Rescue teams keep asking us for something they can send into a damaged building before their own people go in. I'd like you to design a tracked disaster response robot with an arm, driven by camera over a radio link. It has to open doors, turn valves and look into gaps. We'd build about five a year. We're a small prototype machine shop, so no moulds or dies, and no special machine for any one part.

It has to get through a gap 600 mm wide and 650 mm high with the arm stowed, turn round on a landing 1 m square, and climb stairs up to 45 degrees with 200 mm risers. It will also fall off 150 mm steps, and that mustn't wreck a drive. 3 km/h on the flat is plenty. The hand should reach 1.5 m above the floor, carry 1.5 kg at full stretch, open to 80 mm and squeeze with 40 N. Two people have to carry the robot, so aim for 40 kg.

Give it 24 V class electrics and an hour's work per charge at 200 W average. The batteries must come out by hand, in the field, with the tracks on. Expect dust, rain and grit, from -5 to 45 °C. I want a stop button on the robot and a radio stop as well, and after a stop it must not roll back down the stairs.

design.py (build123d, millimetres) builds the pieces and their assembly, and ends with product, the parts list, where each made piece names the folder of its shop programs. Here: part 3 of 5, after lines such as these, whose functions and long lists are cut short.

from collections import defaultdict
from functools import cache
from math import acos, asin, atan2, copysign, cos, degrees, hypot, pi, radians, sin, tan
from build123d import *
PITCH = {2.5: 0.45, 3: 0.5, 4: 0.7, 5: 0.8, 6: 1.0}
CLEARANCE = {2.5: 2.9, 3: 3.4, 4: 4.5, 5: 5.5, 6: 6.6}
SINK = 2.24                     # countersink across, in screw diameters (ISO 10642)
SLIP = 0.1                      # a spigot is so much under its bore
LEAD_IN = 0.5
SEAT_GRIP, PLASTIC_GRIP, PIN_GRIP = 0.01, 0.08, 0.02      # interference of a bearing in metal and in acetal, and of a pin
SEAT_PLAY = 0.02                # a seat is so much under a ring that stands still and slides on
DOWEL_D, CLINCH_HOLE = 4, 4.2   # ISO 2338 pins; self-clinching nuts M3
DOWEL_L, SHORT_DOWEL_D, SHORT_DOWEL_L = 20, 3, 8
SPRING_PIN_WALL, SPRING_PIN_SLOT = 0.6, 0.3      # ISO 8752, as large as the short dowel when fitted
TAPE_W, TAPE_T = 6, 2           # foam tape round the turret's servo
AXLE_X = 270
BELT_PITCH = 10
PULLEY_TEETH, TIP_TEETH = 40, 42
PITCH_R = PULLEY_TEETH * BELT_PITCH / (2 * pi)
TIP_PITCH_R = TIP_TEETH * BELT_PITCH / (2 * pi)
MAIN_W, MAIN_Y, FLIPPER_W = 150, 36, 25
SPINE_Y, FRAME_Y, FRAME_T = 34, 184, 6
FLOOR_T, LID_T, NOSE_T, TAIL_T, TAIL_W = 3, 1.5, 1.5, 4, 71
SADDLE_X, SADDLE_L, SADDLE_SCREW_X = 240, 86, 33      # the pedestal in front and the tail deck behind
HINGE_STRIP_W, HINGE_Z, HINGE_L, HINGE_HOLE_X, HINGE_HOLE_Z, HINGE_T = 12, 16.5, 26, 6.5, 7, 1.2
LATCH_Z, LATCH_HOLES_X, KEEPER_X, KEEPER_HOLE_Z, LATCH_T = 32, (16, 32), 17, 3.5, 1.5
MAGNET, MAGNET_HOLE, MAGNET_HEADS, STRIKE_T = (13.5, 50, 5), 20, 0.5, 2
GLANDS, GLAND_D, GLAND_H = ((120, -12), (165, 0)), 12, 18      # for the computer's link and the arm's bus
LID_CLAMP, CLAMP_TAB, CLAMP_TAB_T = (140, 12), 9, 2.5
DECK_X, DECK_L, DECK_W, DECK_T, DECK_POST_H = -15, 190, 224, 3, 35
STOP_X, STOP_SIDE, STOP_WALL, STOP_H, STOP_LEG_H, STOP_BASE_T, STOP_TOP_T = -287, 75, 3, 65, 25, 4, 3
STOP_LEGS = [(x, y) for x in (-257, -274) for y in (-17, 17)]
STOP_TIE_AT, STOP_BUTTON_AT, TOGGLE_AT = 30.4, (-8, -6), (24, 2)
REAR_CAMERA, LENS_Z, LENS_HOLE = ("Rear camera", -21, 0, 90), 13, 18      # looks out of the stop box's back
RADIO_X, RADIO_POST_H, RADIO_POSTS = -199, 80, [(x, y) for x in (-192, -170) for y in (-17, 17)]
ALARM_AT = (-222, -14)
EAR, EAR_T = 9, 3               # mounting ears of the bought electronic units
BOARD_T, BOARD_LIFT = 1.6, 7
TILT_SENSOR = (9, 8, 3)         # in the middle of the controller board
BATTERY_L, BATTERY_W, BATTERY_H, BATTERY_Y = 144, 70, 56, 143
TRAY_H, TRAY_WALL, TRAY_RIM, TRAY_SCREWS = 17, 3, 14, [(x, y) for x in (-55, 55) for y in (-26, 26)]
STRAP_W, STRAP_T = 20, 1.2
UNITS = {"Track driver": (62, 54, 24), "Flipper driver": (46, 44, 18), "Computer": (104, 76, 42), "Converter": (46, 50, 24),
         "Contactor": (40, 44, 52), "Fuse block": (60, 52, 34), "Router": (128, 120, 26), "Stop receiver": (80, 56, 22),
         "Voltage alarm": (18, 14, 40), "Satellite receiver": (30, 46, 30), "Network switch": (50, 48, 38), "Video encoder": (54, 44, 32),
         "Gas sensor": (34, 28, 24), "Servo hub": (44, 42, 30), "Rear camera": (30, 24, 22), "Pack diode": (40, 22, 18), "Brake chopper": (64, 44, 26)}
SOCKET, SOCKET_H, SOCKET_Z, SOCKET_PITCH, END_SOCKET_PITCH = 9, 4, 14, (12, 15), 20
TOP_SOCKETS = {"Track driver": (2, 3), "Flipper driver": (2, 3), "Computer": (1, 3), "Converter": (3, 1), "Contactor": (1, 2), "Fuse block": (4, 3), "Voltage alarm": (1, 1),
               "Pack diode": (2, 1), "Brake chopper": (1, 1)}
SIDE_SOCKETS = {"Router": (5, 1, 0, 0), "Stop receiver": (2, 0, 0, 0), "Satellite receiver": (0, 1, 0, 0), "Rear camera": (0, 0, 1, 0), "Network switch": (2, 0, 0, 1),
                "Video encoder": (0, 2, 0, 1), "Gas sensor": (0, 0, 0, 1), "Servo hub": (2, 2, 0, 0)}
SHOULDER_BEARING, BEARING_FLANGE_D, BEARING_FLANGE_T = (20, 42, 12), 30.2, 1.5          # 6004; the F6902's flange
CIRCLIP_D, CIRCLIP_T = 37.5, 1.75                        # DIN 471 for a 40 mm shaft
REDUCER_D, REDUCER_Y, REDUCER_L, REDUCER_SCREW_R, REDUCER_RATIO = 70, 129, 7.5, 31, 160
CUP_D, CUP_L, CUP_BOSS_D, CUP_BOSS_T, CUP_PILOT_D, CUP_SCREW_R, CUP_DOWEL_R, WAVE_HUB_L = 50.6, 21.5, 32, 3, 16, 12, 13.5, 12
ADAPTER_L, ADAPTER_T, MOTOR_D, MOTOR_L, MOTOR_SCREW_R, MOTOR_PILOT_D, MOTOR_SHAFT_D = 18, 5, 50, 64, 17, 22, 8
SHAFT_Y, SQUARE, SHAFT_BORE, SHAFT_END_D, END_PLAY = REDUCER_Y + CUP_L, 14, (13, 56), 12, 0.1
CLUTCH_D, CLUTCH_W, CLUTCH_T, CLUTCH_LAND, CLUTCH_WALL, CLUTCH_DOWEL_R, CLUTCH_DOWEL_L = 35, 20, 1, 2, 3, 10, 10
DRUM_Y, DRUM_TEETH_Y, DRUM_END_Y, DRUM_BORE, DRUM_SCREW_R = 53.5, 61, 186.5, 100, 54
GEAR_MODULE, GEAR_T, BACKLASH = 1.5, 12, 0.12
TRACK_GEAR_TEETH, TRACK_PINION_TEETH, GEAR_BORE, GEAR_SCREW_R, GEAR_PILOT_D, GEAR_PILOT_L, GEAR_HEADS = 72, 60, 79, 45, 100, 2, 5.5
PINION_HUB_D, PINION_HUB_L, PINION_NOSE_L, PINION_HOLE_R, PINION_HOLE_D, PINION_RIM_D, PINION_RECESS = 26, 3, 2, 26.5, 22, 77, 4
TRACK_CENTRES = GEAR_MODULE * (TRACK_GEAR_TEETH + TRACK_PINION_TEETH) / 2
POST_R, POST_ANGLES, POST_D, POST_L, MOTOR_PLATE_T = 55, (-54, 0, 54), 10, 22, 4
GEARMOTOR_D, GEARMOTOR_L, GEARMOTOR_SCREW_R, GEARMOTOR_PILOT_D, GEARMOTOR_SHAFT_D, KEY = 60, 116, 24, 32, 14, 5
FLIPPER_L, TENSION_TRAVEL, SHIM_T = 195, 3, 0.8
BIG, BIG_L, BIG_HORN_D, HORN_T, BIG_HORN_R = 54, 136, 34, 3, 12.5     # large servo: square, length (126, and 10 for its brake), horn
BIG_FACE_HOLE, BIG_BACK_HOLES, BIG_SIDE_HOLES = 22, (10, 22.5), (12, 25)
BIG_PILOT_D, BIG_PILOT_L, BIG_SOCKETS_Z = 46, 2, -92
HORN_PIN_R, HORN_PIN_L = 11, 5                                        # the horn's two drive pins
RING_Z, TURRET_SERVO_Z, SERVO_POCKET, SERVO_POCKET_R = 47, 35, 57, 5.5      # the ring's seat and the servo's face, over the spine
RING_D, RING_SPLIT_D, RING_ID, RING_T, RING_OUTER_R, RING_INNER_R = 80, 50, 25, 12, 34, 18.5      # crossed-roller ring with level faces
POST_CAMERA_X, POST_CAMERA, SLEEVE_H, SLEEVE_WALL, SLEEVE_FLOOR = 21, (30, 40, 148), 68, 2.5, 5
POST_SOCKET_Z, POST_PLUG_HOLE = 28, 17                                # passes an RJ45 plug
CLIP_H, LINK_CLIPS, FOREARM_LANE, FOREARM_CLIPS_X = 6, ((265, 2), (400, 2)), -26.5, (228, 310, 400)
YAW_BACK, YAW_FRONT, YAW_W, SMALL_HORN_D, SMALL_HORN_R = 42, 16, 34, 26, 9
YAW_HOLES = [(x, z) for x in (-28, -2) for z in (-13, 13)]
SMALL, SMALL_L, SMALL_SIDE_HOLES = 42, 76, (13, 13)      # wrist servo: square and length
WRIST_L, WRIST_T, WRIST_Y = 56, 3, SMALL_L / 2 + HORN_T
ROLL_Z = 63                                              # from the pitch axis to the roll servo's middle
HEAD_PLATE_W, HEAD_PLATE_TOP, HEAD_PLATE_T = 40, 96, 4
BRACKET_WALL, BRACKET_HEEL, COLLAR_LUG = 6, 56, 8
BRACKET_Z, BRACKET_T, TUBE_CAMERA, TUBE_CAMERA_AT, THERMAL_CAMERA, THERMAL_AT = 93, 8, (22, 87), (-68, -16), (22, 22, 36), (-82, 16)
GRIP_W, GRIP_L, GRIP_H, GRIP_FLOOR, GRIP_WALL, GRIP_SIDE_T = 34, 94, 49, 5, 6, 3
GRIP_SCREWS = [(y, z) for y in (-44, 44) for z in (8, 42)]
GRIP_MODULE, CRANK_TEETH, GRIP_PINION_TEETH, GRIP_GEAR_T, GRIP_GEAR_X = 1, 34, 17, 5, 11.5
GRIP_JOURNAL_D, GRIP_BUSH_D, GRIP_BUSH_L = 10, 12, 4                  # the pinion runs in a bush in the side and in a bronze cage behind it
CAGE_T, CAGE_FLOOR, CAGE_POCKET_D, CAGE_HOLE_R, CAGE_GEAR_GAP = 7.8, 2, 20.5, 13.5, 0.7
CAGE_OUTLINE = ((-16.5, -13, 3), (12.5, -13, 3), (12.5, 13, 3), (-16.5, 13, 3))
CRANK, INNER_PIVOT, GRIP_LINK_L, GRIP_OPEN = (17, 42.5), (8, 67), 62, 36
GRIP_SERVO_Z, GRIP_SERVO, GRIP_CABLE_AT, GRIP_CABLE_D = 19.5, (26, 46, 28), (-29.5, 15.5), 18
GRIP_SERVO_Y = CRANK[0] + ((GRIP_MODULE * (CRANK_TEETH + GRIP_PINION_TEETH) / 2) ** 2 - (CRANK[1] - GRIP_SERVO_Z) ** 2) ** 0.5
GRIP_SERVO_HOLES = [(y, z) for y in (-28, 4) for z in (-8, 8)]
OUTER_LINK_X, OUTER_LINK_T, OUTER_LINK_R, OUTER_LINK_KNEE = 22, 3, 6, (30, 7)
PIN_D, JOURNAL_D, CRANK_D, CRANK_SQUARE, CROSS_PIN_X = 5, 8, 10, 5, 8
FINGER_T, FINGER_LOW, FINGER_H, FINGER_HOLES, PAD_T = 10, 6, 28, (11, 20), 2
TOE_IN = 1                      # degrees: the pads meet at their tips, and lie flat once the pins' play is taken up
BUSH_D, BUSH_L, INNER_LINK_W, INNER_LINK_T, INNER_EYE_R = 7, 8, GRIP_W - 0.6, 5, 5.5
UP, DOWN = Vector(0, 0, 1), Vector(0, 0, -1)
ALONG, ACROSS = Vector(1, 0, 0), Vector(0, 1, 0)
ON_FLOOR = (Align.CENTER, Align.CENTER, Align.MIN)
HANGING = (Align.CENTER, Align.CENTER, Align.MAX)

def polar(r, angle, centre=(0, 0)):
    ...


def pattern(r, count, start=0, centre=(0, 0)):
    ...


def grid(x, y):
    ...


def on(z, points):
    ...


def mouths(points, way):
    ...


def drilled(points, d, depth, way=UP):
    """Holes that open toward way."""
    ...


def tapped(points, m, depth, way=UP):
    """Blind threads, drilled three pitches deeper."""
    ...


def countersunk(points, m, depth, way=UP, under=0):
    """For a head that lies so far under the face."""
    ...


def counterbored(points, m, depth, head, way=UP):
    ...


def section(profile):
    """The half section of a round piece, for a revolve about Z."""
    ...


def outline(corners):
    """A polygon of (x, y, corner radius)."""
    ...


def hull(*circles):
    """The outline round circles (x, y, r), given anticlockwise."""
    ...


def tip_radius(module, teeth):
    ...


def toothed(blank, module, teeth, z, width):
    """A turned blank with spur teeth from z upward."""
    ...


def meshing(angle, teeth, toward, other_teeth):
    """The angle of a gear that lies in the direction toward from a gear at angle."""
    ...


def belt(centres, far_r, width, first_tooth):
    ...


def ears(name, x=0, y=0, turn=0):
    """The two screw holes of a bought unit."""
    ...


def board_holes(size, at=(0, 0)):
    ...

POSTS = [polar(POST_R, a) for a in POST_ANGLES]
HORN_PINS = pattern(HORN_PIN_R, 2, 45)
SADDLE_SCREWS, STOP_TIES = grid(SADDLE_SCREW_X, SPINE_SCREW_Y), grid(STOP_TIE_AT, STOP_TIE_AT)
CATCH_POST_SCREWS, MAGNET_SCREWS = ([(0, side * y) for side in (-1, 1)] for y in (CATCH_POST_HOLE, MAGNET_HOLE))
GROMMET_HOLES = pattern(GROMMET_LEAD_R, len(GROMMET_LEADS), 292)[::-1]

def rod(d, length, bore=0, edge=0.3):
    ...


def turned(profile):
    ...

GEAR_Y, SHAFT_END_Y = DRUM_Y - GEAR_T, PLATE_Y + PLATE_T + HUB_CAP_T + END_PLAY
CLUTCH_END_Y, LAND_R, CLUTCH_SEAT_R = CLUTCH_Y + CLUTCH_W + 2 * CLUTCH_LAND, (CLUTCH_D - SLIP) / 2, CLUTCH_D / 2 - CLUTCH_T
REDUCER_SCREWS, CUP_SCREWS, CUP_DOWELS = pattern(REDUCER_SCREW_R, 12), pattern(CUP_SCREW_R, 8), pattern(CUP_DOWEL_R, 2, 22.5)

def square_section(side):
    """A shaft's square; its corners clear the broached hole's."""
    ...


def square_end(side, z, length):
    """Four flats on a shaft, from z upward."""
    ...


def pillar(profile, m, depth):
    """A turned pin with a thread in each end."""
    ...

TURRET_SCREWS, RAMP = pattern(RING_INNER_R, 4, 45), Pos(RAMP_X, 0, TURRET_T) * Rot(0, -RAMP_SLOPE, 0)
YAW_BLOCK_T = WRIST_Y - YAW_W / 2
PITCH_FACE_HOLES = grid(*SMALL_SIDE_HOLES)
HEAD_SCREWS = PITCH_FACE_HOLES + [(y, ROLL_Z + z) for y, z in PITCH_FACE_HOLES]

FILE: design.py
BRACKET_SCREWS = [(y, ROLL_Z + SMALL_SIDE_HOLES[1]) for y in (-SMALL_SIDE_HOLES[0], SMALL_SIDE_HOLES[0])]
COLLAR_SCREW = (TUBE_CAMERA_AT[0] - COLLAR_LUG, TUBE_CAMERA_AT[1] - TUBE_CAMERA[0] / 2 - 8.5, BRACKET_Z + BRACKET_T / 2)
CRANK_HALF = OUTER_LINK_X + OUTER_LINK_T - 0.2
CRANK_SHAFT = [(0, 0), (JOURNAL_D / 2 - 0.03, 0), (JOURNAL_D / 2 - 0.03, CRANK_HALF - GRIP_W / 2 + SLIP), (CRANK_D / 2 - 0.01, CRANK_HALF - GRIP_W / 2 + SLIP, 0.3),
               (CRANK_D / 2 - 0.01, CRANK_HALF + GRIP_W / 2 - SLIP, 0.3), (JOURNAL_D / 2 - 0.03, CRANK_HALF + GRIP_W / 2 - SLIP), (JOURNAL_D / 2 - 0.03, 2 * CRANK_HALF), (0, 2 * CRANK_HALF)]
CRANK_HUB_L, CROSS_HOLE = 7, 3 - PIN_GRIP
CRANK_GEAR = [(CRANK_D / 2, -CRANK_HUB_L, 0.3), (8, -CRANK_HUB_L, 0.3), (8, 0, LEAD_IN), (tip_radius(GRIP_MODULE, CRANK_TEETH), 0), (tip_radius(GRIP_MODULE, CRANK_TEETH), GRIP_GEAR_T), (CRANK_D / 2, GRIP_GEAR_T, 0.3)]
CAGE_X, GRIP_JOURNAL_R, GRIP_PINION_R = GRIP_W / 2 - CAGE_T, GRIP_JOURNAL_D / 2 - SEAT_PLAY, tip_radius(GRIP_MODULE, GRIP_PINION_TEETH)
GRIP_TEETH_Z, GRIP_TEETH_END, GRIP_PINION_L = CAGE_FLOOR + END_PLAY, CAGE_T - END_PLAY, CAGE_T + GRIP_BUSH_L
GRIP_PINION = [(0, 0), (GRIP_JOURNAL_R, 0, 0.3), (GRIP_JOURNAL_R, GRIP_TEETH_Z), (GRIP_PINION_R, GRIP_TEETH_Z), (GRIP_PINION_R, GRIP_TEETH_END),
               (GRIP_JOURNAL_R, GRIP_TEETH_END), (GRIP_JOURNAL_R, GRIP_PINION_L, 0.3), (0, GRIP_PINION_L)]
CAGE_SCREWS, CAGE_DOWELS = pattern(CAGE_HOLE_R, 2, 45), [polar(CAGE_HOLE_R, a) for a in (-45, 195)]
CAGE_GEAR_AT, CAGE_GEAR_R = (CRANK[0] - GRIP_SERVO_Y, CRANK[1] - GRIP_SERVO_Z), tip_radius(GRIP_MODULE, CRANK_TEETH) + CAGE_GEAR_GAP
PIVOT_PIN, CRANK_PIN = rod(PIN_D - 0.03, GRIP_W, edge=0.2), rod(PIN_D - 0.03, 2 * OUTER_LINK_X, edge=0.2)
GRIP_OUTLINE = [(-GRIP_L / 2, 0, 2), (GRIP_L / 2, 0, 2), (GRIP_L / 2, GRIP_H, 1), (-GRIP_L / 2, GRIP_H, 1)]
KNUCKLE = (CRANK[0] - INNER_PIVOT[0], CRANK[1] - INNER_PIVOT[1])      # from a finger's inner pin to its outer pin
TOE = Pos(0, FINGER_LOW) * Rot(0, 0, TOE_IN) * Pos(0, -FINGER_LOW)
FINGER_SCREWS = [(0, 0), *[polar(y - FINGER_LOW, 90 + TOE_IN, (0, FINGER_LOW)) for y in FINGER_HOLES]]


@cache
def make_yaw_block():
    with BuildPart() as part:
        with BuildSketch():
            with Locations(((YAW_FRONT - YAW_BACK) / 2, 0)):
                RectangleRounded(YAW_FRONT + YAW_BACK, BIG - 3, 2)
                RectangleRounded(40, 14, 4.5, mode=Mode.SUBTRACT)
        extrude(amount=YAW_BLOCK_T)
        drilled(on(YAW_BLOCK_T, YAW_HOLES), CLEARANCE[3], YAW_BLOCK_T)
    return part.part


@cache
def make_wrist_plate():
    r = SMALL / 2
    with BuildPart() as part:
        with BuildSketch():
            add(hull((-33, 2 - r, 2), (WRIST_L, 0, r), (-33, r - 2, 2)))
            with Locations((6, 0)):
                RectangleRounded(60, 14, 3, mode=Mode.SUBTRACT)
            with Locations((WRIST_L, 0)):
                Circle(4, mode=Mode.SUBTRACT)
                Rectangle(WRIST_L, 3.5, align=(Align.MAX, Align.CENTER), mode=Mode.SUBTRACT)
        extrude(amount=WRIST_T)
        countersunk(on(WRIST_T, YAW_HOLES + pattern(SMALL_HORN_R, 4, 45, (WRIST_L, 0))), 3, WRIST_T)
    return part.part


@cache
def make_head_plate():
    """Joins the pitch servo and the roll servo."""
    with BuildPart() as part:
        with BuildSketch():
            with Locations((0, (HEAD_PLATE_TOP - SMALL / 2) / 2)):
                RectangleRounded(HEAD_PLATE_W, HEAD_PLATE_TOP + SMALL / 2, 3)
        extrude(amount=HEAD_PLATE_T)
        countersunk(on(HEAD_PLATE_T, HEAD_SCREWS), 3, HEAD_PLATE_T)
    return part.part


@cache
def make_camera_bracket():
    """A shelf behind the roll servo, with a slit collar for the tube camera."""
    (x, y), back, r = TUBE_CAMERA_AT, -SMALL / 2, TUBE_CAMERA[0] / 2
    with BuildPart() as part:
        with BuildSketch(Plane.XY.offset(BRACKET_Z)):
            add(hull((back - 3, -18, 3), (back - 3, 18, 3), (*THERMAL_AT, 16), (x, y, r + 4)))
        extrude(amount=BRACKET_T)
        with Locations((back, 0, BRACKET_Z + BRACKET_T)):
            Box(BRACKET_WALL, 38, BRACKET_Z + BRACKET_T - BRACKET_HEEL, align=(Align.MAX, Align.CENTER, Align.MAX))
        with Locations((back, 0, ROLL_Z + SOCKET / 2 + 2)):
            Box(BRACKET_WALL, SOCKET + 4, ROLL_Z, align=(Align.MAX, Align.CENTER, Align.MAX), mode=Mode.SUBTRACT)
        with Locations((x, y, BRACKET_Z + BRACKET_T)):
            Box(2 * COLLAR_LUG, r + 13, BRACKET_T, align=(Align.CENTER, Align.MAX, Align.MAX))
            Box(1.5, r + 13, BRACKET_T, align=(Align.CENTER, Align.MAX, Align.MAX), mode=Mode.SUBTRACT)
        drilled([(x, y, BRACKET_Z + BRACKET_T)], 2 * r, BRACKET_T)
        drilled([COLLAR_SCREW], 2.3, 2 * COLLAR_LUG, -ALONG)
        drilled([COLLAR_SCREW], CLEARANCE[3], COLLAR_LUG, -ALONG)
        drilled([(back - BRACKET_WALL, v, z) for v, z in BRACKET_SCREWS], CLEARANCE[3], BRACKET_WALL, -ALONG)
        drilled([(THERMAL_AT[0], THERMAL_AT[1] + v, BRACKET_Z + BRACKET_T) for v in (-6, 6)], CLEARANCE[3], BRACKET_T)
    return part.part

@cache
def make_gripper_body():
    """A U round the gripper's servo, drawn on its side: x across the jaws, y up from the flange."""
    with BuildPart() as part:
        extrude(outline(GRIP_OUTLINE), GRIP_W)
        with Locations((0, GRIP_FLOOR, 0)):
            Box(GRIP_L - 2 * GRIP_WALL, GRIP_H, GRIP_W, align=(Align.CENTER, Align.MIN, Align.MIN), mode=Mode.SUBTRACT)
        tapped(on(GRIP_W, GRIP_SCREWS), 3, 7)
        tapped(on(0, GRIP_SCREWS), 3, 7, DOWN)
        countersunk([(x, GRIP_FLOOR, GRIP_W / 2 + z) for x, z in pattern(SMALL_HORN_R, 4, 45)], 3, GRIP_FLOOR, ACROSS)
    return part.part


@cache
def make_gripper_side():
    l = GRIP_L / 2 + 1
    with BuildPart() as part:
        extrude(outline([(-l, 0, 3), (l, 0, 3), (l, GRIP_H, 4), (14, INNER_PIVOT[1] + 7, 6), (-14, INNER_PIVOT[1] + 7, 6), (-l, GRIP_H, 4)]), GRIP_SIDE_T)
        servo = [(GRIP_SERVO_Y + y, GRIP_SERVO_Z + z) for y, z in GRIP_SERVO_HOLES[1:3]]
        drilled(on(GRIP_SIDE_T, GRIP_SCREWS + servo + [(s * INNER_PIVOT[0], INNER_PIVOT[1]) for s in (-1, 1)]), CLEARANCE[3], GRIP_SIDE_T)
        drilled([(s * CRANK[0], CRANK[1], GRIP_SIDE_T) for s in (-1, 1)], JOURNAL_D, GRIP_SIDE_T)
        drilled([(*GRIP_CABLE_AT, GRIP_SIDE_T)], GRIP_CABLE_D, GRIP_SIDE_T)
        for holes, d in (([(0, 0)], GRIP_BUSH_D), (CAGE_SCREWS, CLEARANCE[3]), (CAGE_DOWELS, SHORT_DOWEL_D)):
            drilled([(GRIP_SERVO_Y + y, GRIP_SERVO_Z + z, GRIP_SIDE_T) for y, z in holes], d, GRIP_SIDE_T)
    return part.part


@cache
def make_pinion_cage():
    """The pinion's inner bearing, dowelled to the gripper's side."""
    with BuildPart() as part:
        extrude(outline(CAGE_OUTLINE), CAGE_T)
        drilled([(0, 0, CAGE_T)], CAGE_POCKET_D, CAGE_T - CAGE_FLOOR)
        drilled([(*CAGE_GEAR_AT, CAGE_T)], 2 * CAGE_GEAR_R, CAGE_T - CAGE_FLOOR)
        drilled([(0, 0, CAGE_FLOOR)], GRIP_JOURNAL_D, CAGE_FLOOR)
        drilled(on(CAGE_T, CAGE_SCREWS), 3, CAGE_T)
        drilled(on(CAGE_T, CAGE_DOWELS), SHORT_DOWEL_D - PIN_GRIP, CAGE_T)
    return part.part


@cache
def make_crank_shaft():
    with BuildPart() as part:
        revolve(section(CRANK_SHAFT), Axis.Z)
        square_end(CRANK_SQUARE, 0, CRANK_HALF - OUTER_LINK_X)
        square_end(CRANK_SQUARE, CRANK_HALF + OUTER_LINK_X, OUTER_LINK_T)
        tapped([(0, 0, 2 * CRANK_HALF)], 3, 9)
        tapped([(0, 0, 0)], 3, 9, DOWN)
        drilled([(CRANK_D, 0, CRANK_HALF + CROSS_PIN_X)], CROSS_HOLE, 2 * CRANK_D, ALONG)
    return part.part


@cache
def make_crank_gear():
    with BuildPart() as part:
        toothed(CRANK_GEAR, GRIP_MODULE, CRANK_TEETH, 0, GRIP_GEAR_T)
        drilled([(CRANK_D, 0, CROSS_PIN_X - GRIP_GEAR_X)], CROSS_HOLE, 2 * CRANK_D, ALONG)
    return part.part


@cache
def make_gripper_pinion():
    """Runs on two journals of its own; the servo's square floats in it, and gives it torque only."""
    with BuildPart() as part:
        toothed(GRIP_PINION, GRIP_MODULE, GRIP_PINION_TEETH, GRIP_TEETH_Z, GRIP_TEETH_END - GRIP_TEETH_Z)
        with BuildSketch():
            RectangleRounded(CRANK_SQUARE + SLIP, CRANK_SQUARE + SLIP, LEAD_IN)
        extrude(amount=GRIP_PINION_L, mode=Mode.SUBTRACT)
    return part.part


@cache
def make_outer_link():
    """Bent crank: the square at the origin, the pin along +x."""
    knee = (OUTER_LINK_KNEE[0], -OUTER_LINK_KNEE[1], OUTER_LINK_R - 1)
    with BuildPart() as part:
        with BuildSketch():
            add(hull((0, 0, OUTER_LINK_R + 1), knee))
            add(hull(knee, (GRIP_LINK_L, 0, OUTER_LINK_R - 1)))
            Rectangle(CRANK_SQUARE + SLIP, CRANK_SQUARE + SLIP, mode=Mode.SUBTRACT)
        extrude(amount=OUTER_LINK_T)
        drilled([(GRIP_LINK_L, 0, OUTER_LINK_T)], CLEARANCE[3], OUTER_LINK_T)
    return part.part


@cache
def make_inner_link():
    """Of the outer link's metal, so that both grow alike; each eye takes two plain bushes."""
    eyes = [(0, 0), (GRIP_LINK_L, 0)]
    with BuildPart() as part:
        with BuildSketch() as plan:
            with Locations(*eyes):
                Circle(INNER_EYE_R)
            Rectangle(GRIP_LINK_L, INNER_LINK_T, align=(Align.MIN, Align.CENTER))
            fillet([v for v in plan.vertices() if abs(v.Y) > 1], 7)
        extrude(amount=INNER_LINK_W)
        drilled(on(INNER_LINK_W, eyes), BUSH_D, INNER_LINK_W)
    return part.part


@cache
def make_finger_cheek():
    """From the finger's inner pin, at the origin, to its outer pin and its upper screw."""
    with BuildPart() as part:
        extrude(hull((0, 0, 5), (*KNUCKLE, 5.5), (0.5, FINGER_HOLES[1], 5)), GRIP_SIDE_T)
        drilled(on(GRIP_SIDE_T, FINGER_SCREWS), CLEARANCE[3], GRIP_SIDE_T)
        drilled(on(GRIP_SIDE_T, [KNUCKLE]), PIN_D, GRIP_SIDE_T)
    return part.part


@cache
def make_finger():
    with BuildPart() as part:
        with Locations((0, FINGER_LOW + FINGER_H / 2, 0)):
            Box(FINGER_T, FINGER_H, GRIP_W, align=ON_FLOOR)
        tapped([(0, y, GRIP_W) for y in FINGER_HOLES], 3, 7)
        tapped([(0, y, 0) for y in FINGER_HOLES], 3, 7, DOWN)
    return part.part


@cache
def make_finger_pad():
    with BuildPart() as part:
        with BuildSketch():
            RectangleRounded(FINGER_H, GRIP_W - 0.5, 1.5)
        extrude(amount=PAD_T)
    return part.part


@cache
def make_pivot_pin():
    return pillar(PIVOT_PIN, 3, 7)


@cache
def make_crank_pin():
    return pillar(CRANK_PIN, 3, 7)


# ================================================================ bought parts
SCREW_STANDARDS = {"Cap": "ISO4762 M", "Button": "ISO7380 M", "Sunk": "ISO10642 M", "Set": "ISO4026 M", "Tapping": "TAPPING "}
CAP_HEADS, BUTTON_HEADS = {3: 5.5, 4: 7, 5: 8.5}, {3: 5.7, 4: 7.6, 5: 9.5, 6: 10.5}
SPACER_THREAD, RADIO_SIZE, BUTTON_NECK = 9, (72, 112, 14), 12
RECEIVER_ON_RADIO, RADIO_HOLES = ("Satellite receiver", -6, 10, 0), [(x - RADIO_X, y) for x, y in RADIO_POSTS]
SIDE_TAPS = lambda x, points: [([(s * x, u, v) for u, v in points], ALONG * s, 3, 9) for s in (-1, 1)]
SPOOL_TAPS = lambda z: [(on(s * z, pattern(SMALL_HORN_R, 4, 45)), UP * s, 3, 2 * HORN_T) for s in (-1, 1)]
SPACER_TAPS = lambda length: [([(0, 0, length)], UP, 4, SPACER_THREAD), ([(0, 0, 0)], DOWN, 4, SPACER_THREAD)]
# the tapped holes of bought parts: places, the way they open, size, depth
TAPS = {
    "Flipper motor": [(on(0, pattern(MOTOR_SCREW_R, 3)), UP, 4, 8)],
    "Track gearmotor": [(on(0, pattern(GEARMOTOR_SCREW_R, 4, 45)), DOWN, 5, 10)],
    "Track gearmotor shaft": [([(0, 0, GEAR_Y - PINION_HUB_L + 0.5 - SPINE_Y - POST_L - MOTOR_PLATE_T)], DOWN, 4, 10)],
    "Arm servo": [(on(0, grid(BIG_FACE_HOLE, BIG_FACE_HOLE)), UP, 3, 9), (on(-BIG_L, grid(*BIG_BACK_HOLES)), DOWN, 4, 8),
                  *[([(x, s * BIG / 2, z - BIG_L / 2) for x, z in grid(*BIG_SIDE_HOLES)], ACROSS * s, 4, 8) for s in (-1, 1)]],
    "Arm servo horn": [(on(HORN_T, pattern(BIG_HORN_R, 4)), UP, 4, 11)],
    "Yaw servo": [([(x, s * YAW_W / 2, z) for x, z in YAW_HOLES], ACROSS * s, 3, 10) for s in (-1, 1)],
    "Yaw servo horns": SPOOL_TAPS(BIG / 2),
    "Wrist servo": SIDE_TAPS(SMALL / 2, PITCH_FACE_HOLES),
    "Wrist servo horns": SPOOL_TAPS(WRIST_Y),
    "Gripper servo": [(on(-GRIP_W / 2, GRIP_SERVO_HOLES[1:3]), DOWN, 3, 7)],
    "Deck spacer": SPACER_TAPS(DECK_POST_H), "Stop leg": SPACER_TAPS(STOP_LEG_H), "Stop tie": SPACER_TAPS(STOP_H), "Radio post": SPACER_TAPS(RADIO_POST_H),
    "Radio": [(on(RADIO_SIZE[2], ears(*RECEIVER_ON_RADIO)), UP, 3, 5)],
    "Panoramic camera": [([(0, 0, 0)], DOWN, 6, 9)],
    "Thermal camera": [(on(0, [(0, -6), (0, 6)]), DOWN, 3, 6)],
    "Stop contact block": [([(0, 0, 0)], UP, 22, BUTTON_NECK)],
    "Switch nut": [([(0, 0, 2)], UP, 6, 2)],
    "Gland nut": [([(0, 0, 4)], UP, GLAND_D, 4)],
}


def tap(name):
    for points, way, m, depth in TAPS[name]:
        drilled(points, m, depth, way)


def threads(name):
    return [{"male": False, "d": m, "pitch": PITCH.get(m, 1.5), "from": list(p), "to": list(Vector(p) - way * depth)} for points, way, m, depth in TAPS.get(name, []) for p in points]


def unit_sockets(name):
    length, width, height = UNITS[name]
    if name in TOP_SOCKETS:
        columns, rows = TOP_SOCKETS[name]
        return [(((i - (columns - 1) / 2) * SOCKET_PITCH[0], (j - (rows - 1) / 2) * SOCKET_PITCH[1], height), UP) for j in range(rows) for i in range(columns)]
    faces = zip((-ALONG, ALONG, -ACROSS, ACROSS), (length, length, width, width), SIDE_SOCKETS[name])
    return [(way * size / 2 + ACROSS * abs(way.X) * (k - count // 2 + 0.5) * END_SOCKET_PITCH + UP * SOCKET_Z, way) for way, size, count in faces for k in range(count)]


# the keyed sockets of bought parts: where each stands on its face, and the way it opens
SOCKETS = {
    **{name: unit_sockets(name) for name in UNITS},
    "Flipper motor": [((0, 0, -MOTOR_L), DOWN)],
    "Track gearmotor": [((*polar(GEARMOTOR_D / 2 - 1, 45), GEARMOTOR_L - 30), (ALONG + ACROSS).normalized())],
    "Arm servo": [((BIG / 2, y, BIG_SOCKETS_Z), ALONG) for y in (-15, 0, 15)],
    "Yaw servo": [((-10, side * YAW_W / 2, 0), ACROSS * side) for side in (1, -1)],
    "Wrist servo": [((-SMALL / 2, 0, 0), -ALONG), *[((0, side * SMALL / 2, -20), ACROSS * side) for side in (-1, 1)]],
    "Gripper servo": [((11 - GRIP_SERVO[1], 0, -4), -ALONG)],
    "Battery": [((45, -15, BATTERY_H), UP)],
    "Radio": [((RADIO_SIZE[0] / 2, -12, 6), ALONG)],
    "Stop contact block": [((15, 0, -30), ALONG)],
    "Power switch": [((0, 0, -STOP_TOP_T - 10), DOWN)],
    "Panoramic camera": [((POST_CAMERA[0] / 2 - SOCKET_H, 0, POST_SOCKET_Z), ALONG)],
    "Tube camera": [((0, 0, SOCKET_H), DOWN)],
    "Thermal camera": [((-THERMAL_CAMERA[0] / 2, 0, 6), -ALONG)],
}


def sockets(name):
    with Locations(*[mouths([Vector(at) - way], way)[0] for at, way in SOCKETS[name]]):
        Box(SOCKET, SOCKET, SOCKET_H + 1, align=ON_FLOOR)


@cache
def make_screw(kind, m, length):
    r, tip = m / 2, [(0, -length), (m / 2, -length, 0.12 * m)]
    head = {"Cap": lambda: [(r, 0), (CAP_HEADS[m] / 2, 0), (CAP_HEADS[m] / 2, m, 0.1 * m), (0, m)],
            "Button": lambda: [(r, 0), (BUTTON_HEADS[m] / 2, 0), (BUTTON_HEADS[m] / 2, 0.09 * m), (0.72 * m, 0.38 * m), (0.4 * m, 0.55 * m), (0, 0.55 * m)],
            "Set": lambda: [(r, 0, 0.1 * m), (0, 0)],
            "Sunk": lambda: [(r, r - SINK * r), (SINK * r, 0), (0, 0)],
            "Tapping": lambda: [(r, 0), (2.75, 0), (2.75, 1.3), (1.8, 2.4), (0, 2.4)]}[kind]()
    with BuildPart() as part:
        revolve(section(tip + head), Axis.Z)
        with BuildSketch(Plane.XY.offset(head[-1][1])):
            RegularPolygon({"Set": 0.25, "Cap": 0.4}.get(kind, 0.31) * m, 6, major_radius=False)
        extrude(amount=-0.4 * m, mode=Mode.SUBTRACT)
    return part.part


@cache
def make_ring(d, bore, length):
    with BuildPart() as part:
        Cylinder(d / 2, length, align=ON_FLOOR)
        if bore:
            drilled([(0, 0, length)], bore, length)
    return part.part


def make_inner_ring(size):
    bore, shoulder, width = size[0] / 2, size[0] / 2 + 0.16 * (size[1] - size[0]), size[2]
    return turned([(bore, 0, 0.3), (shoulder, 0), (shoulder, width), (bore, width, 0.3)])


def make_outer_ring(size, flanged=False):
    with BuildPart() as part:
        revolve(section(rod(size[1], size[2], size[0] + 0.32 * (size[1] - size[0]) + 0.4)), Axis.Z)
        if flanged:
            add(make_ring(BEARING_FLANGE_D, size[1] - 2, BEARING_FLANGE_T))
    return part.part


@cache
def make_main_belt():
    return belt(2 * AXLE_X, PITCH_R, MAIN_W, 0)


@cache
def make_flipper_belt():
    return belt(FLIPPER_L, TIP_PITCH_R, FLIPPER_W, BELT_PITCH / 2)


@cache
def make_reducer_housing():
    """The circular spline."""
    with BuildPart() as part:
        add(make_ring(REDUCER_D - SEAT_PLAY, CUP_D + 0.4, REDUCER_L))
        add(make_ring(54, CUP_D + 0.4, REDUCER_L + 3))
        drilled(on(REDUCER_L, REDUCER_SCREWS), 3.5, REDUCER_L)
    return part.part


@cache
def make_spring_pin():
    with BuildPart() as part:
        add(make_ring(SHORT_DOWEL_D, SHORT_DOWEL_D - 2 * SPRING_PIN_WALL, SHORT_DOWEL_L))
        Box(SHORT_DOWEL_D, SPRING_PIN_SLOT, SHORT_DOWEL_L, align=(Align.MIN, Align.CENTER, Align.MIN), mode=Mode.SUBTRACT)
    return part.part


@cache
def make_reducer_output():
    """The flexspline."""
    r, wall, floor = CUP_D / 2, 0.6, CUP_L - CUP_BOSS_T
    with BuildPart() as part:
        revolve(section([(r - wall, 0), (r, 0), (r, floor + wall), (CUP_BOSS_D / 2, floor + wall), (CUP_BOSS_D / 2, CUP_L), (CUP_PILOT_D / 2, CUP_L), (CUP_PILOT_D / 2, floor), (r - wall, floor)]), Axis.Z)
        drilled(on(CUP_L, CUP_SCREWS), CLEARANCE[5], CUP_BOSS_T)
        drilled(on(CUP_L, CUP_DOWELS), SHORT_DOWEL_D, CUP_BOSS_T)
    return part.part


@cache
def make_wave_generator():
    """With a keyway of 2 (DIN 6885 for an 8 mm shaft)."""
    bore = (MOTOR_SHAFT_D + SEAT_PLAY) / 2
    with BuildPart() as part:
        revolve(section([(bore, -WAVE_HUB_L), (10.5, -WAVE_HUB_L), (10.5, 0), (CUP_D / 2 - 0.8, 0), (CUP_D / 2 - 0.8, 8), (bore, 8)]), Axis.Z)
        Box(MOTOR_SHAFT_D / 2 + 1, 2, 2 * WAVE_HUB_L, align=(Align.MIN, Align.CENTER, Align.CENTER), mode=Mode.SUBTRACT)
    return part.part


@cache
def make_flipper_motor():
    """Motor, brake and encoder in one can, behind its face."""
    r, pilot, bore = MOTOR_D / 2, MOTOR_PILOT_D / 2, MOTOR_SHAFT_D / 2 + 0.05
    with BuildPart() as part:
        revolve(section([(0, -MOTOR_L), (r - 5, -MOTOR_L, 1), (r - 5, 9 - MOTOR_L), (r - 2, 9 - MOTOR_L), (r - 2, 24 - MOTOR_L), (r, 24 - MOTOR_L), (r, 0, 1),
                         (pilot, 0), (pilot, 2, 0.3), (bore, 2), (bore, -38), (0, -38)]), Axis.Z)
        tap("Flipper motor")
        sockets("Flipper motor")
    return part.part


@cache
def make_flipper_rotor():
    with BuildPart() as part:
        with Locations((0, 0, -37.8)):
            Cylinder(MOTOR_SHAFT_D / 2, 37.8 + ADAPTER_L + 6, align=ON_FLOOR)
        with Locations((0, 0, ADAPTER_T + 1.5)):
            Box(MOTOR_SHAFT_D / 2 + 0.8, 1.98, 16, align=(Align.MIN, Align.CENTER, Align.MIN))
    return part.part


@cache
def make_track_gearmotor():
    r, pilot, bore = GEARMOTOR_D / 2, GEARMOTOR_PILOT_D / 2, GEARMOTOR_SHAFT_D / 2 + 0.05
    with BuildPart() as part:
        revolve(section([(bore, -3), (pilot, -3, 0.3), (pilot, 0), (r, 0, 1), (r, 58), (r - 1, 58), (r - 1, 98), (r - 4, 98), (r - 4, GEARMOTOR_L, 1), (0, GEARMOTOR_L), (0, 30), (bore, 30)]), Axis.Z)
        tap("Track gearmotor")
        sockets("Track gearmotor")
    return part.part


@cache
def make_track_gearmotor_shaft():
    """With its parallel key, and a collar that the pinion is drawn against."""
    face, seat = DRUM_Y + PINION_NOSE_L - SPINE_Y - POST_L - MOTOR_PLATE_T, PINION_HUB_L + GEAR_T + PINION_NOSE_L
    with BuildPart() as part:
        r = GEARMOTOR_SHAFT_D / 2
        revolve(section([(0, face - seat + 0.5), (r - 0.01, face - seat + 0.5, 0.3), (r - 0.01, face), (r + 2, face), (r + 2, face + 1.3), (r, face + 1.3), (r, 29.8), (0, 29.8)]), Axis.Z)
        with Locations((r - 2, 0, face - seat + 0.8)):
            Box(4, KEY - 0.02, seat - 1, align=(Align.MIN, Align.CENTER, Align.MIN))
        tap("Track gearmotor shaft")
    return part.part


def servo_case(length, width, low, high, centre=0):
    with BuildSketch(Plane.XY.offset(low)) as plan:
        with Locations((centre, 0)):
            RectangleRounded(length, width, 2)
    extrude(plan.sketch, high - low)


@cache
def make_arm_servo():
    with BuildPart() as part:
        servo_case(BIG, BIG, -BIG_L, 0)
        revolve(section(rod(BIG_PILOT_D - SEAT_PLAY, BIG_PILOT_L)), Axis.Z)
        drilled([(0, 0, BIG_PILOT_L)], BIG_HORN_D + 0.2, BIG_PILOT_L + 10)
        tap("Arm servo")
        sockets("Arm servo")
    return part.part


@cache
def make_arm_servo_horn():
    with BuildPart() as part:
        with Locations((0, 0, HORN_T)):
            Cylinder(BIG_HORN_D / 2, HORN_T + 9.8, align=HANGING)
        with Locations(*on(HORN_T, HORN_PINS)):
            Cylinder((DOWEL_D - SEAT_PLAY) / 2, HORN_PIN_L, align=ON_FLOOR)
        tap("Arm servo horn")
    return part.part


def spool(half, play=0):
    """A small servo's horn, shaft and idler."""
    r, core, inner = SMALL_HORN_D / 2 + play, 5 + play, half - 2 * HORN_T - 2 * play
    return section([(0, -half), (r, -half), (r, -inner), (core, -inner), (core, inner), (r, inner), (r, half), (0, half)])


@cache
def make_yaw_servo():
    with BuildPart() as part:
        servo_case(YAW_FRONT + YAW_BACK, YAW_W, HORN_T - BIG / 2, BIG / 2 - HORN_T, (YAW_FRONT - YAW_BACK) / 2)
        revolve(spool(BIG / 2, SLIP), Axis.Z, mode=Mode.SUBTRACT)
        tap("Yaw servo")
        sockets("Yaw servo")
    return part.part


@cache
def make_yaw_servo_horns():
    with BuildPart() as part:
        revolve(spool(BIG / 2), Axis.Z)
        tap("Yaw servo horns")
    return part.part


@cache
def make_wrist_servo():
    with BuildPart() as part:
        servo_case(SMALL, SMALL, -SMALL_L / 2, SMALL_L / 2)
        revolve(spool(WRIST_Y, SLIP), Axis.Z, mode=Mode.SUBTRACT)
        tap("Wrist servo")
        sockets("Wrist servo")
    return part.part


@cache
def make_wrist_servo_horns():
    with BuildPart() as part:
        revolve(spool(WRIST_Y), Axis.Z)
        tap("Wrist servo horns")
    return part.part


@cache
def make_gripper_servo():
    depth, length, height = GRIP_SERVO
    with BuildPart() as part:
        servo_case(length, height, -GRIP_W / 2, depth - GRIP_W / 2, 11 - length / 2)
        drilled([(0, 0, depth - GRIP_W / 2)], 8.1, 14)
        tap("Gripper servo")
        sockets("Gripper servo")
    return part.part


@cache
def make_gripper_servo_shaft():
    face = GRIP_SERVO[0] - GRIP_W / 2
    with BuildPart() as part:
        with Locations((0, 0, face)):
            Cylinder(4, 13.8, align=HANGING)
        extrude(Pos(0, 0, face) * square_section(CRANK_SQUARE), 7)
    return part.part


@cache
def make_turret_outer_ring():
    with BuildPart() as part:
        add(make_ring(RING_D, RING_SPLIT_D + 0.2, RING_T))
        counterbored(on(RING_T, pattern(RING_OUTER_R, 6)), 4, RING_T, 4.5)
    return part.part


@cache
def make_turret_inner_ring():
    with BuildPart() as part:
        add(make_ring(RING_SPLIT_D, RING_ID, RING_T))
        drilled(on(RING_T, TURRET_SCREWS), CLEARANCE[5], RING_T)
    return part.part


@cache
def make_unit(name):
    """A bought electronic unit with two mounting ears."""
    length, width, height = UNITS[name]
    with BuildPart() as part:
        with BuildSketch():
            RectangleRounded(length, width, 3)
        extrude(amount=height)
        chamfer(part.edges().group_by(Axis.Z)[-1], 1)
        Box(length + 2 * EAR, min(width - 6, 16), EAR_T, align=ON_FLOOR)
        Box(length - 6, width - 6, 1, align=ON_FLOOR, mode=Mode.SUBTRACT)
        drilled(on(EAR_T, ears(name)), CLEARANCE[3], EAR_T)
        if name in ("Router", "Computer"):
            with Locations((-length / 4, 0, height)):
                with GridLocations(6, 0, int(length / 16), 1):
                    Box(3, width - 24, 2, align=HANGING, mode=Mode.SUBTRACT)
        if name in ("Network switch", "Video encoder"):      # the seam under the cover
            with BuildSketch(Plane.XY.offset(height - 9)):
                RectangleRounded(length, width, 3)
                RectangleRounded(length - 1.6, width - 1.6, 2.2, mode=Mode.SUBTRACT)
            extrude(amount=1, mode=Mode.SUBTRACT)
        if name == "Video encoder":
            with Locations((0, 0, height)):
                Cylinder(6, 8, align=ON_FLOOR)
        if name == "Voltage alarm":      # its display
            with Locations((0, -width / 2, height - 14)):
                Box(10, 1.6, 18, mode=Mode.SUBTRACT)
        if name == "Rear camera":
            with Locations(*mouths([(0, width / 2, LENS_Z)], ACROSS)):
                Cylinder(6, 1.2, align=ON_FLOOR)
        sockets(name)
    return part.part


@cache
def make_tilt_sensor():
    """Tells the controller the slope, by which it limits the arm's reach."""
    with BuildPart() as part:
        Box(*TILT_SENSOR, align=ON_FLOOR)
    return part.part


@cache
def make_battery():
    with BuildPart() as part:
        Box(BATTERY_L, BATTERY_W - 2, BATTERY_H, align=ON_FLOOR)
        chamfer(part.edges().filter_by(Axis.Z), 2)
        sockets("Battery")
    return part.part


@cache
def make_battery_strap():
    with BuildPart() as part:
        with BuildSketch(Plane.XZ):
            with Locations((0, (BATTERY_H - TRAY_WALL) / 2)):
                RectangleRounded(BATTERY_L + 2 * STRAP_T, BATTERY_H + TRAY_WALL + 2 * STRAP_T, STRAP_T)
                Rectangle(BATTERY_L, BATTERY_H + TRAY_WALL, mode=Mode.SUBTRACT)
        extrude(amount=STRAP_W / 2, both=True)
    return part.part


@cache
def make_spacer(name, length):
    return make_nut(name, 7, length)


@cache
def make_radio():
    with BuildPart() as part:
        with BuildSketch():
            RectangleRounded(*RADIO_SIZE[:2], 4)
        extrude(amount=RADIO_SIZE[2])
        chamfer(part.edges().group_by(Axis.Z)[-1], 1.5)
        countersunk(on(RADIO_SIZE[2], RADIO_HOLES), 4, RADIO_SIZE[2])
        tap("Radio")
        sockets("Radio")
    return part.part


@cache
def make_grommet(d, wall, leads=()):
    """Open, or closed with a tight hole for each lead."""
    r = d / 2
    bore = 0 if leads else r - 2
    with BuildPart() as part:
        revolve(section([(bore, -1.5), (r + 0.8, -1.5, 0.7), (r + 0.8, 0), (r, 0), (r, wall), (r + 2, wall), (r + 2, wall + 1.5, 0.8), (bore, wall + 1.5)]), Axis.Z)
        for hole, lead in zip(GROMMET_HOLES, leads):
            drilled(on(wall + 1.5, [hole]), lead, wall + 3)
    return part.part


@cache
def make_gland():
    with BuildPart() as part:
        revolve(section([(0, -7), (GLAND_D / 2, -7, LEAD_IN), (GLAND_D / 2, 5), (7.4, 5), (7.4, GLAND_H, 2.5), (0, GLAND_H)]), Axis.Z)
        for z, height in ((0, 3.5), (6, 6)):
            with BuildSketch(Plane.XY.offset(z)):
                RegularPolygon(7.5, 6, major_radius=False)
            extrude(amount=height)
        drilled([(0, 0, GLAND_H)], 6, GLAND_H + 7)
    return part.part


@cache
def make_servo_seal():
    """Foam tape round the turret's servo, as it lies in the pedestal's mouth."""
    with BuildPart() as part:
        with BuildSketch():
            RectangleRounded(BIG + 2 * TAPE_T, BIG + 2 * TAPE_T, SERVO_POCKET_R + TAPE_T - (SERVO_POCKET - BIG) / 2)
            RectangleRounded(BIG, BIG, 2, mode=Mode.SUBTRACT)
        extrude(amount=TAPE_W)
    return part.part


@cache
def make_clinch_nut():
    return turned([(1.5, -0.9), (CLINCH_HOLE / 2, -0.9), (CLINCH_HOLE / 2, 0), (3.15, 0), (3.15, 1.5), (1.5, 1.5)])


@cache
def make_cable_clip():
    with BuildPart() as part:
        Box(16, 9, 2.5, align=ON_FLOOR)
        with Locations((0, 0, CLIP_H)):
            Cylinder(4.2, 6, rotation=(0, 90, 0))
            Cylinder(3.1, 6, rotation=(0, 90, 0), mode=Mode.SUBTRACT)
    return part.part


@cache
def make_cable_clamp():
    """Its tab lies toward -y."""
    with BuildPart() as part:
        with Locations((0, -CLAMP_TAB / 2, 0)):
            Box(10, CLAMP_TAB + 8, CLAMP_TAB_T, align=ON_FLOOR)
        with Locations((0, 0, CLIP_H)):
            Cylinder(4.2, 10, rotation=(0, 90, 0))
            Cylinder(3, 10, rotation=(0, 90, 0), mode=Mode.SUBTRACT)
        drilled([(0, -CLAMP_TAB, CLAMP_TAB_T)], CLEARANCE[3], CLAMP_TAB_T)
    return part.part


@cache
def make_stop_button():
    return turned([(0, -STOP_TOP_T - BUTTON_NECK + 2), (11, -STOP_TOP_T - BUTTON_NECK + 2, 0.5), (11, 0), (14.5, 0), (14.5, 16), (16, 16), (16, 22), (21, 25), (21, 28), (17, 31), (9, 32.5), (0, 33)])


@cache
def make_stop_contact_block():
    with BuildPart() as part:
        Box(30, 30, 40, align=HANGING)
        tap("Stop contact block")
        sockets("Stop contact block")
    return part.part


@cache
def make_toggle():
    with BuildPart() as part:
        revolve(section([(0, -STOP_TOP_T), (3, -STOP_TOP_T), (3, 5), (1.3, 5), (1.6, 13.5), (0, 14.7)]), Axis.Z)
        with Locations((0, 0, -STOP_TOP_T)):
            Box(13, 10, 10, align=HANGING)
        sockets("Power switch")
    return part.part


@cache
def make_nut(name, across, height):
    with BuildPart() as part:
        with BuildSketch():
            RegularPolygon(across / 2, 6, major_radius=False)
        extrude(amount=height)
        tap(name)
    return part.part


@cache
def make_circlip():
    """A spiral ring without lugs; its two turns are drawn as one."""
    with BuildPart() as part:
        with BuildSketch():
            Circle(CIRCLIP_D / 2 + 3.25)
            Circle(CIRCLIP_D / 2, mode=Mode.SUBTRACT)
            Rectangle(CIRCLIP_D, 3, align=(Align.MIN, Align.CENTER), mode=Mode.SUBTRACT)
        extrude(amount=CIRCLIP_T)
    return part.part


@cache
def make_tolerance_ring():
    """A split band of corrugated spring steel, drawn as the room that its squeezed waves fill."""
    with BuildPart() as part:
        with BuildSketch():
            Circle((CLUTCH_D + PIN_GRIP) / 2)
            Circle(CLUTCH_SEAT_R - PIN_GRIP / 2, mode=Mode.SUBTRACT)
            Rectangle(CLUTCH_D, 2, align=(Align.MIN, Align.CENTER), mode=Mode.SUBTRACT)
        extrude(amount=CLUTCH_W)
    return part.part


HINGE_PIN_Z, HINGE_LEAF = 2.2, 10.5


def hinge_leaf(hand, knuckles):
    with BuildPart() as part:
        with Locations((hand * (HINGE_LEAF + 2.3) / 2, 0, 0)):
            Box(HINGE_LEAF - 2.3, HINGE_L, HINGE_T, align=ON_FLOOR)
        for y, length in knuckles:
            with Locations((hand * 1.5, y, 0)):
                Box(3, length, HINGE_T, align=ON_FLOOR)
            with Locations((0, y, HINGE_PIN_Z)):
                Cylinder(HINGE_PIN_Z - 0.05, length, rotation=(90, 0, 0))
        with Locations((0, 0, HINGE_PIN_Z)):
            Cylinder(1 if hand > 0 else 1.04, HINGE_L, rotation=(90, 0, 0), mode=Mode.ADD if hand > 0 else Mode.SUBTRACT)
        drilled([(hand * HINGE_HOLE_X, y, HINGE_T) for y in (-HINGE_HOLE_Z, HINGE_HOLE_Z)], 3.2, HINGE_T)
    return part.part


@cache
def make_hinge_fixed_leaf():
    return hinge_leaf(1, ((-9, 8), (9, 8)))


@cache
def make_hinge_door_leaf():
    return hinge_leaf(-1, ((0, 9.8),))


LATCH_PIN = (41, 0, 5.2)


@cache
def make_latch_base():
    with BuildPart() as part:
        with Locations((28, 0, 0)):
            Box(32, 9.8, LATCH_T, align=ON_FLOOR)
        with Locations((LATCH_PIN[0], 0, 0)):
            Box(3, 9.8, LATCH_PIN[2], align=ON_FLOOR)
        with Locations(LATCH_PIN):
            Cylinder(1.5, 9.8, rotation=(90, 0, 0))
            Cylinder(1, 14, rotation=(90, 0, 0))
        drilled([(x, 0, LATCH_T) for x in LATCH_HOLES_X], 3.2, LATCH_T)
    return part.part

@cache
def make_latch_lever():
    """Lever and bail of the draw latch, shut."""
    x, _, z = LATCH_PIN
    with BuildPart() as part:
        extrude(Plane.XZ * hull((9, 5.5, 3.5), (x, z, 2.8)), 7, both=True)
        with Locations((7, 0, 0)):
            Box(x, 10, z + 1.7, align=(Align.MIN, Align.CENTER, Align.MIN), mode=Mode.SUBTRACT)
        with Locations((x - 2, 0, 0)):
            Box(6, 10, 2 * z, align=(Align.MIN, Align.CENTER, Align.MIN), mode=Mode.SUBTRACT)
        with BuildSketch(Plane.XY.offset(2.4)):
            with Locations((-1.5, 0)):
                RectangleRounded(19, 13.5, 2)
                Rectangle(15, 10, mode=Mode.SUBTRACT)
        extrude(amount=2)
        drilled([(x, 7, z)], 2.08, 14, ACROSS)
        drilled([(u, 0, 2 * z) for u in LATCH_HOLES_X], 6.2, z)      # for the driver
    return part.part


@cache
def make_keeper():
    with BuildPart() as part:
        extrude(outline([(7, -4.5, 0), (KEEPER_X - 2, -8, 3), (KEEPER_X + 5, -8, 4), (KEEPER_X + 5, 8, 4), (KEEPER_X - 2, 8, 3), (7, 4.5, 0)]), LATCH_T)
        with Locations((8, 0, 0)):
            Box(2, 9, 6.5, align=ON_FLOOR)
        drilled([(KEEPER_X, y, LATCH_T) for y in (-KEEPER_HOLE_Z, KEEPER_HOLE_Z)], 3.2, LATCH_T)
    return part.part


@cache
def make_door_magnet():
    with BuildPart() as part:
        Box(*MAGNET, align=ON_FLOOR)
        countersunk(on(MAGNET[2], MAGNET_SCREWS), 3, MAGNET[2], under=MAGNET_HEADS)
    return part.part


@cache
def make_strike():
    with BuildPart() as part:
        with BuildSketch():
            RectangleRounded(MAGNET[0] + 1.5, MAGNET[1], 2)
        extrude(amount=STRIKE_T)
    return part.part


@cache
def make_panoramic_camera():
    length, width, height = POST_CAMERA
    with BuildPart() as part:
        with BuildSketch():
            RectangleRounded(length, width, 3)
        extrude(amount=height)
        chamfer(part.edges().group_by(Axis.Z)[-1], 2)
        for way, half in ((ALONG, length / 2), (ACROSS, width / 2)):
            for side in (-1, 1):
                with Locations(*mouths([way * side * half + UP * (height - 24)], way * side)):
                    Cone(10, 6, 3.5, align=ON_FLOOR)
        with Locations(*[Location(Plane(origin=(x, s * width / 2, height - 24 + z), z_dir=(0, s, 0))) for s in (-1, 1) for x, z in grid(10, 20)]):
            Cylinder(2, 1.2, align=ON_FLOOR)
        with Locations(*on(height, grid(length / 2 - 4.5, width / 2 - 4.5))):
            Cylinder(2, 4, align=ON_FLOOR)
        with BuildSketch(Plane.YZ.offset(length / 2)):      # its key
            with Locations((0, height / 2 + 2)):
                SlotOverall(24, 12, rotation=90)
        extrude(amount=-1.5, mode=Mode.SUBTRACT)
        tap("Panoramic camera")
    return part.part


@cache
def make_tube_camera():
    r, length = TUBE_CAMERA[0] / 2, TUBE_CAMERA[1]
    return turned([(0, 0), (r, 0, 1), (r, 7), (r - 0.6, 7), (r - 0.6, 8.5), (r, 8.5), (r, length - 9), (r - 0.6, length - 9), (r - 0.6, length - 7.5), (r, length - 7.5), (r, length, 0.5), (r - 2, length), (r - 3, length - 2), (0, length - 2)])


@cache
def make_thermal_camera():
    with BuildPart() as part:
        with BuildSketch():
            RectangleRounded(*THERMAL_CAMERA[:2], 2)
        extrude(amount=THERMAL_CAMERA[2])
        Cylinder(8, THERMAL_CAMERA[2] + 6, align=ON_FLOOR)
        drilled([(0, 0, THERMAL_CAMERA[2] + 6)], 12, 1.5)
        tap("Thermal camera")
        sockets("Thermal camera")
    return part.part


# ================================================================ where everything goes, and in which order
PLACES, BODIES, JOINS, SCREWS = defaultdict(list), defaultdict(list, chassis=[]), [], {}
JOINTS, COUPLES, DRIVES, LOOPS, CABLES = [], [], [], [], []
FLIP = Rot(180, 0, 0)
RED, BLUE, GREEN, WHITE = "#b3261e plastic", "#2440b0 plastic", "#9cc9a0 plastic", "#e8e8ec plastic"


def facing(origin, way, x=ALONG):
    return Location(Plane(origin=origin, x_dir=x, z_dir=way))


def join(kind, copy, *others):
    JOINS.extend([copy, other, kind] for other in others)


class Stage:
    """Steps of assembly, given in one frame, for the pieces of one body."""

    def __init__(self, frame, body, steps=None):
        self.frame, self.body, self.steps = frame, body, [] if steps is None else steps

    def at(self, place=Location(), body=None):
        return Stage(self.frame * place, body or self.body, self.steps)

    def bench(self, place=Location(), body=None):
        """A group that is built aside."""
        return Stage(self.frame * place, body or self.body)

    def point(self, *p):
        return [round(v, 4) for v in (self.frame * Pos(*p)).position]

    def way(self, way):
        return [round(b - a, 6) for a, b in zip(self.frame.position, (self.frame * Pos(way)).position)]

    def via(self, *points):
        return [(self.body, Vector(self.point(*p))) for p in points]

    def copy(self, name, place=Location(), body=None):
        PLACES[name].append(self.frame * place)
        BODIES[body or self.body].append(f"{name}-{len(PLACES[name])}")
        return BODIES[body or self.body][-1]

    def step(self, copies, way=UP, travel=60, **more):
        self.steps.append({"put": copies, **(more or ({"from": self.way(way), "travel": travel} if self.steps else {}))})
        return copies

    def put(self, name, place=Location(), way=UP, travel=60, body=None):
        return self.step([self.copy(name, place, body)], way, travel)[0]

    def each(self, name, points, way=UP, travel=60):
        return self.step([self.copy(name, Pos(*p)) for p in points], way, travel)

    def unit(self, parts, way=UP, travel=60):
        """The parts of a bought unit, as (name, place, body)."""
        return self.step([self.copy(*p) for p in parts], way, travel)

    def fit(self, group, name, way=UP, travel=60, **more):
        self.steps.append({"group": name, "steps": group.steps})
        self.step(["@" + name], way, travel, **more) if len(self.steps) > 1 else self.steps.append({"put": ["@" + name]})

    def screws(self, kind, m, length, points, way=UP):
        name = f"{kind} screw {'M' * (kind != 'Tapping')}{m}x{length}"
        SCREWS[name] = (kind, m, length)
        return self.step([self.copy(name, place) for place in mouths(points, way)], way, length + 10)

    def bearing(self, size, place, inner, outer, way=UP, travel=30):
        return self.unit([(f"{size} inner ring", place, inner), (f"{size} outer ring", place, outer)], way, travel)

    def clinch(self, sheet, points):
        """Nuts pressed into the underside of a sheet."""
        join("press", sheet, *self.step([self.copy("Clinch nut", place) for place in mouths(on(0, points), DOWN)], DOWN, 10))

    def units(self, units, z):
        copies = [self.put(name, Pos(x, y, z) * Rot(0, 0, turn), UP, 130) for name, x, y, turn in units]
        self.screws("Button", 3, 6, [p for unit in units for p in on(z + EAR_T, ears(*unit))])
        return copies

    def clamps(self, points, z, tabs=-1):
        """Cable clamps along x, with their tabs toward the middle (-1) or away from it (1)."""
        self.step([self.copy("Cable clamp", Pos(x, y, z) * Rot(0, 0, 180 * (tabs * y > 0))) for x, y in points], UP, 15)
        self.screws("Button", 3, 8, [(x, y + copysign(CLAMP_TAB, tabs * y), z + CLAMP_TAB_T) for x, y in points])

    def hinge(self, name, parent, child, at=(0, 0, 0), axis=UP, limits=None, **more):
        JOINTS.append({"name": name, "type": "hinge", "on": parent, "moves": child, "at": self.point(*at), "axis": self.way(axis), **({"range": limits} if limits else {}), **more})


def drive(joint, by, rated, peak, speed, brake=True):
    DRIVES.append({"joint": joint, "by": list(by), "rated": rated, "peak": peak, "speed": speed, "brake": brake})


def corner_frame(end, side):
    """On an axle in the robot's middle plane: z points outward."""
    return facing((end * AXLE_X, 0, 0), ACROSS * side)


def wheel_angles(side, disc):
    """The root disc's angle in the corner's frame, and the drum's, whose teeth lie in the main belt's."""
    disc *= -side
    return disc, next(disc - 60 * k for k in range(3) if (disc - 60 * k) % (360 / PULLEY_TEETH) == 0)


def track_drive(chassis, name, side, disc):
    at = chassis.at(corner_frame(-1, side))
    posts = [(TRACK_CENTRES + x, y) for x, y in POSTS]
    at.each("Motor post", on(SPINE_Y, posts), UP, 160)
    motor = at.bench(Pos(TRACK_CENTRES, 0, SPINE_Y + POST_L))
    turn = Rot(0, 0, meshing(wheel_angles(side, disc)[1], TRACK_GEAR_TEETH, 0, TRACK_PINION_TEETH))
    motor.put("Motor plate")
    unit = motor.unit([("Track gearmotor", Pos(0, 0, MOTOR_PLATE_T) * Rot(0, 0, -45 - 45 * side)), ("Track gearmotor shaft", Pos(0, 0, MOTOR_PLATE_T) * turn, name + " pinion")])
    motor.screws("Sunk", 5, 12, on(0, pattern(GEARMOTOR_SCREW_R, 4, 45)), DOWN)
    motor.put("Gear case", Pos(-TRACK_CENTRES, 0, -POST_L), DOWN)
    shaft = motor.at(Pos(0, 0, GEAR_Y - SPINE_Y - POST_L) * turn, name + " pinion")
    pinion = shaft.put("Track pinion", way=DOWN)
    shaft.put("Pinion washer", Pos(0, 0, -PINION_HUB_L) * FLIP, DOWN)
    shaft.screws("Button", 4, 10, [(0, 0, -PINION_HUB_L - 1)], DOWN)
    at.fit(motor, name + " drive", UP, 160)
    at.screws("Cap", 5, 35, on(SPINE_Y + POST_L + MOTOR_PLATE_T, posts))
    at.hinge(name + " pinion", "chassis", name + " pinion", (TRACK_CENTRES, 0, DRUM_Y), UP * side)
    drive(name, unit, 17.5, 57, 980)
    return pinion


def board(stage, name, size, at):
    stage.each("Board spacer", on(0, board_holes(size, at)), UP, 130)
    stage.put(name, Pos(*at, BOARD_LIFT), UP, 130)
    stage.screws("Button", 3, 12, on(BOARD_LIFT + BOARD_T, board_holes(size, at)))


def stop_box(top):
    deck = top.bench()
    deck.put("Tail deck", Pos(-SADDLE_X, 0, 0))
    deck.each("Stop leg", on(TAIL_T, STOP_LEGS))
    deck.screws("Button", 4, 10, on(0, STOP_LEGS), DOWN)
    deck.units([("Voltage alarm", *ALARM_AT, 0)], TAIL_T)
    top.fit(deck, "tail deck")
    top.screws("Button", 4, 10, [(x - SADDLE_X, y, TAIL_T) for x, y in SADDLE_SCREWS])
    base = top.bench(Pos(STOP_X, 0, TAIL_T + STOP_LEG_H))
    base.put("Stop base")
    base.units([REAR_CAMERA], STOP_BASE_T)
    base.each("Stop tie", on(STOP_BASE_T, STOP_TIES))
    base.screws("Button", 4, 10, on(0, STOP_TIES), DOWN)
    top.fit(base, "stop base")
    box = top.at(Pos(STOP_X, 0, TAIL_T + STOP_LEG_H + STOP_BASE_T))
    box.screws("Button", 4, 10, [(x - STOP_X, y, 0) for x, y in STOP_LEGS])
    box.put("Stop box", travel=80)
    lid = box.bench(Pos(0, 0, STOP_H))
    lid.put("Stop top")
    lid.put("Stop button", Pos(*STOP_BUTTON_AT, STOP_TOP_T))
    lid.put("Stop contact block", Pos(*STOP_BUTTON_AT, 0), DOWN)
    lid.put("Power switch", Pos(*TOGGLE_AT, STOP_TOP_T), DOWN)
    lid.put("Switch nut", Pos(*TOGGLE_AT, STOP_TOP_T))
    box.fit(lid, "stop top")
    box.screws("Sunk", 4, 10, on(STOP_H + STOP_TOP_T, STOP_TIES))
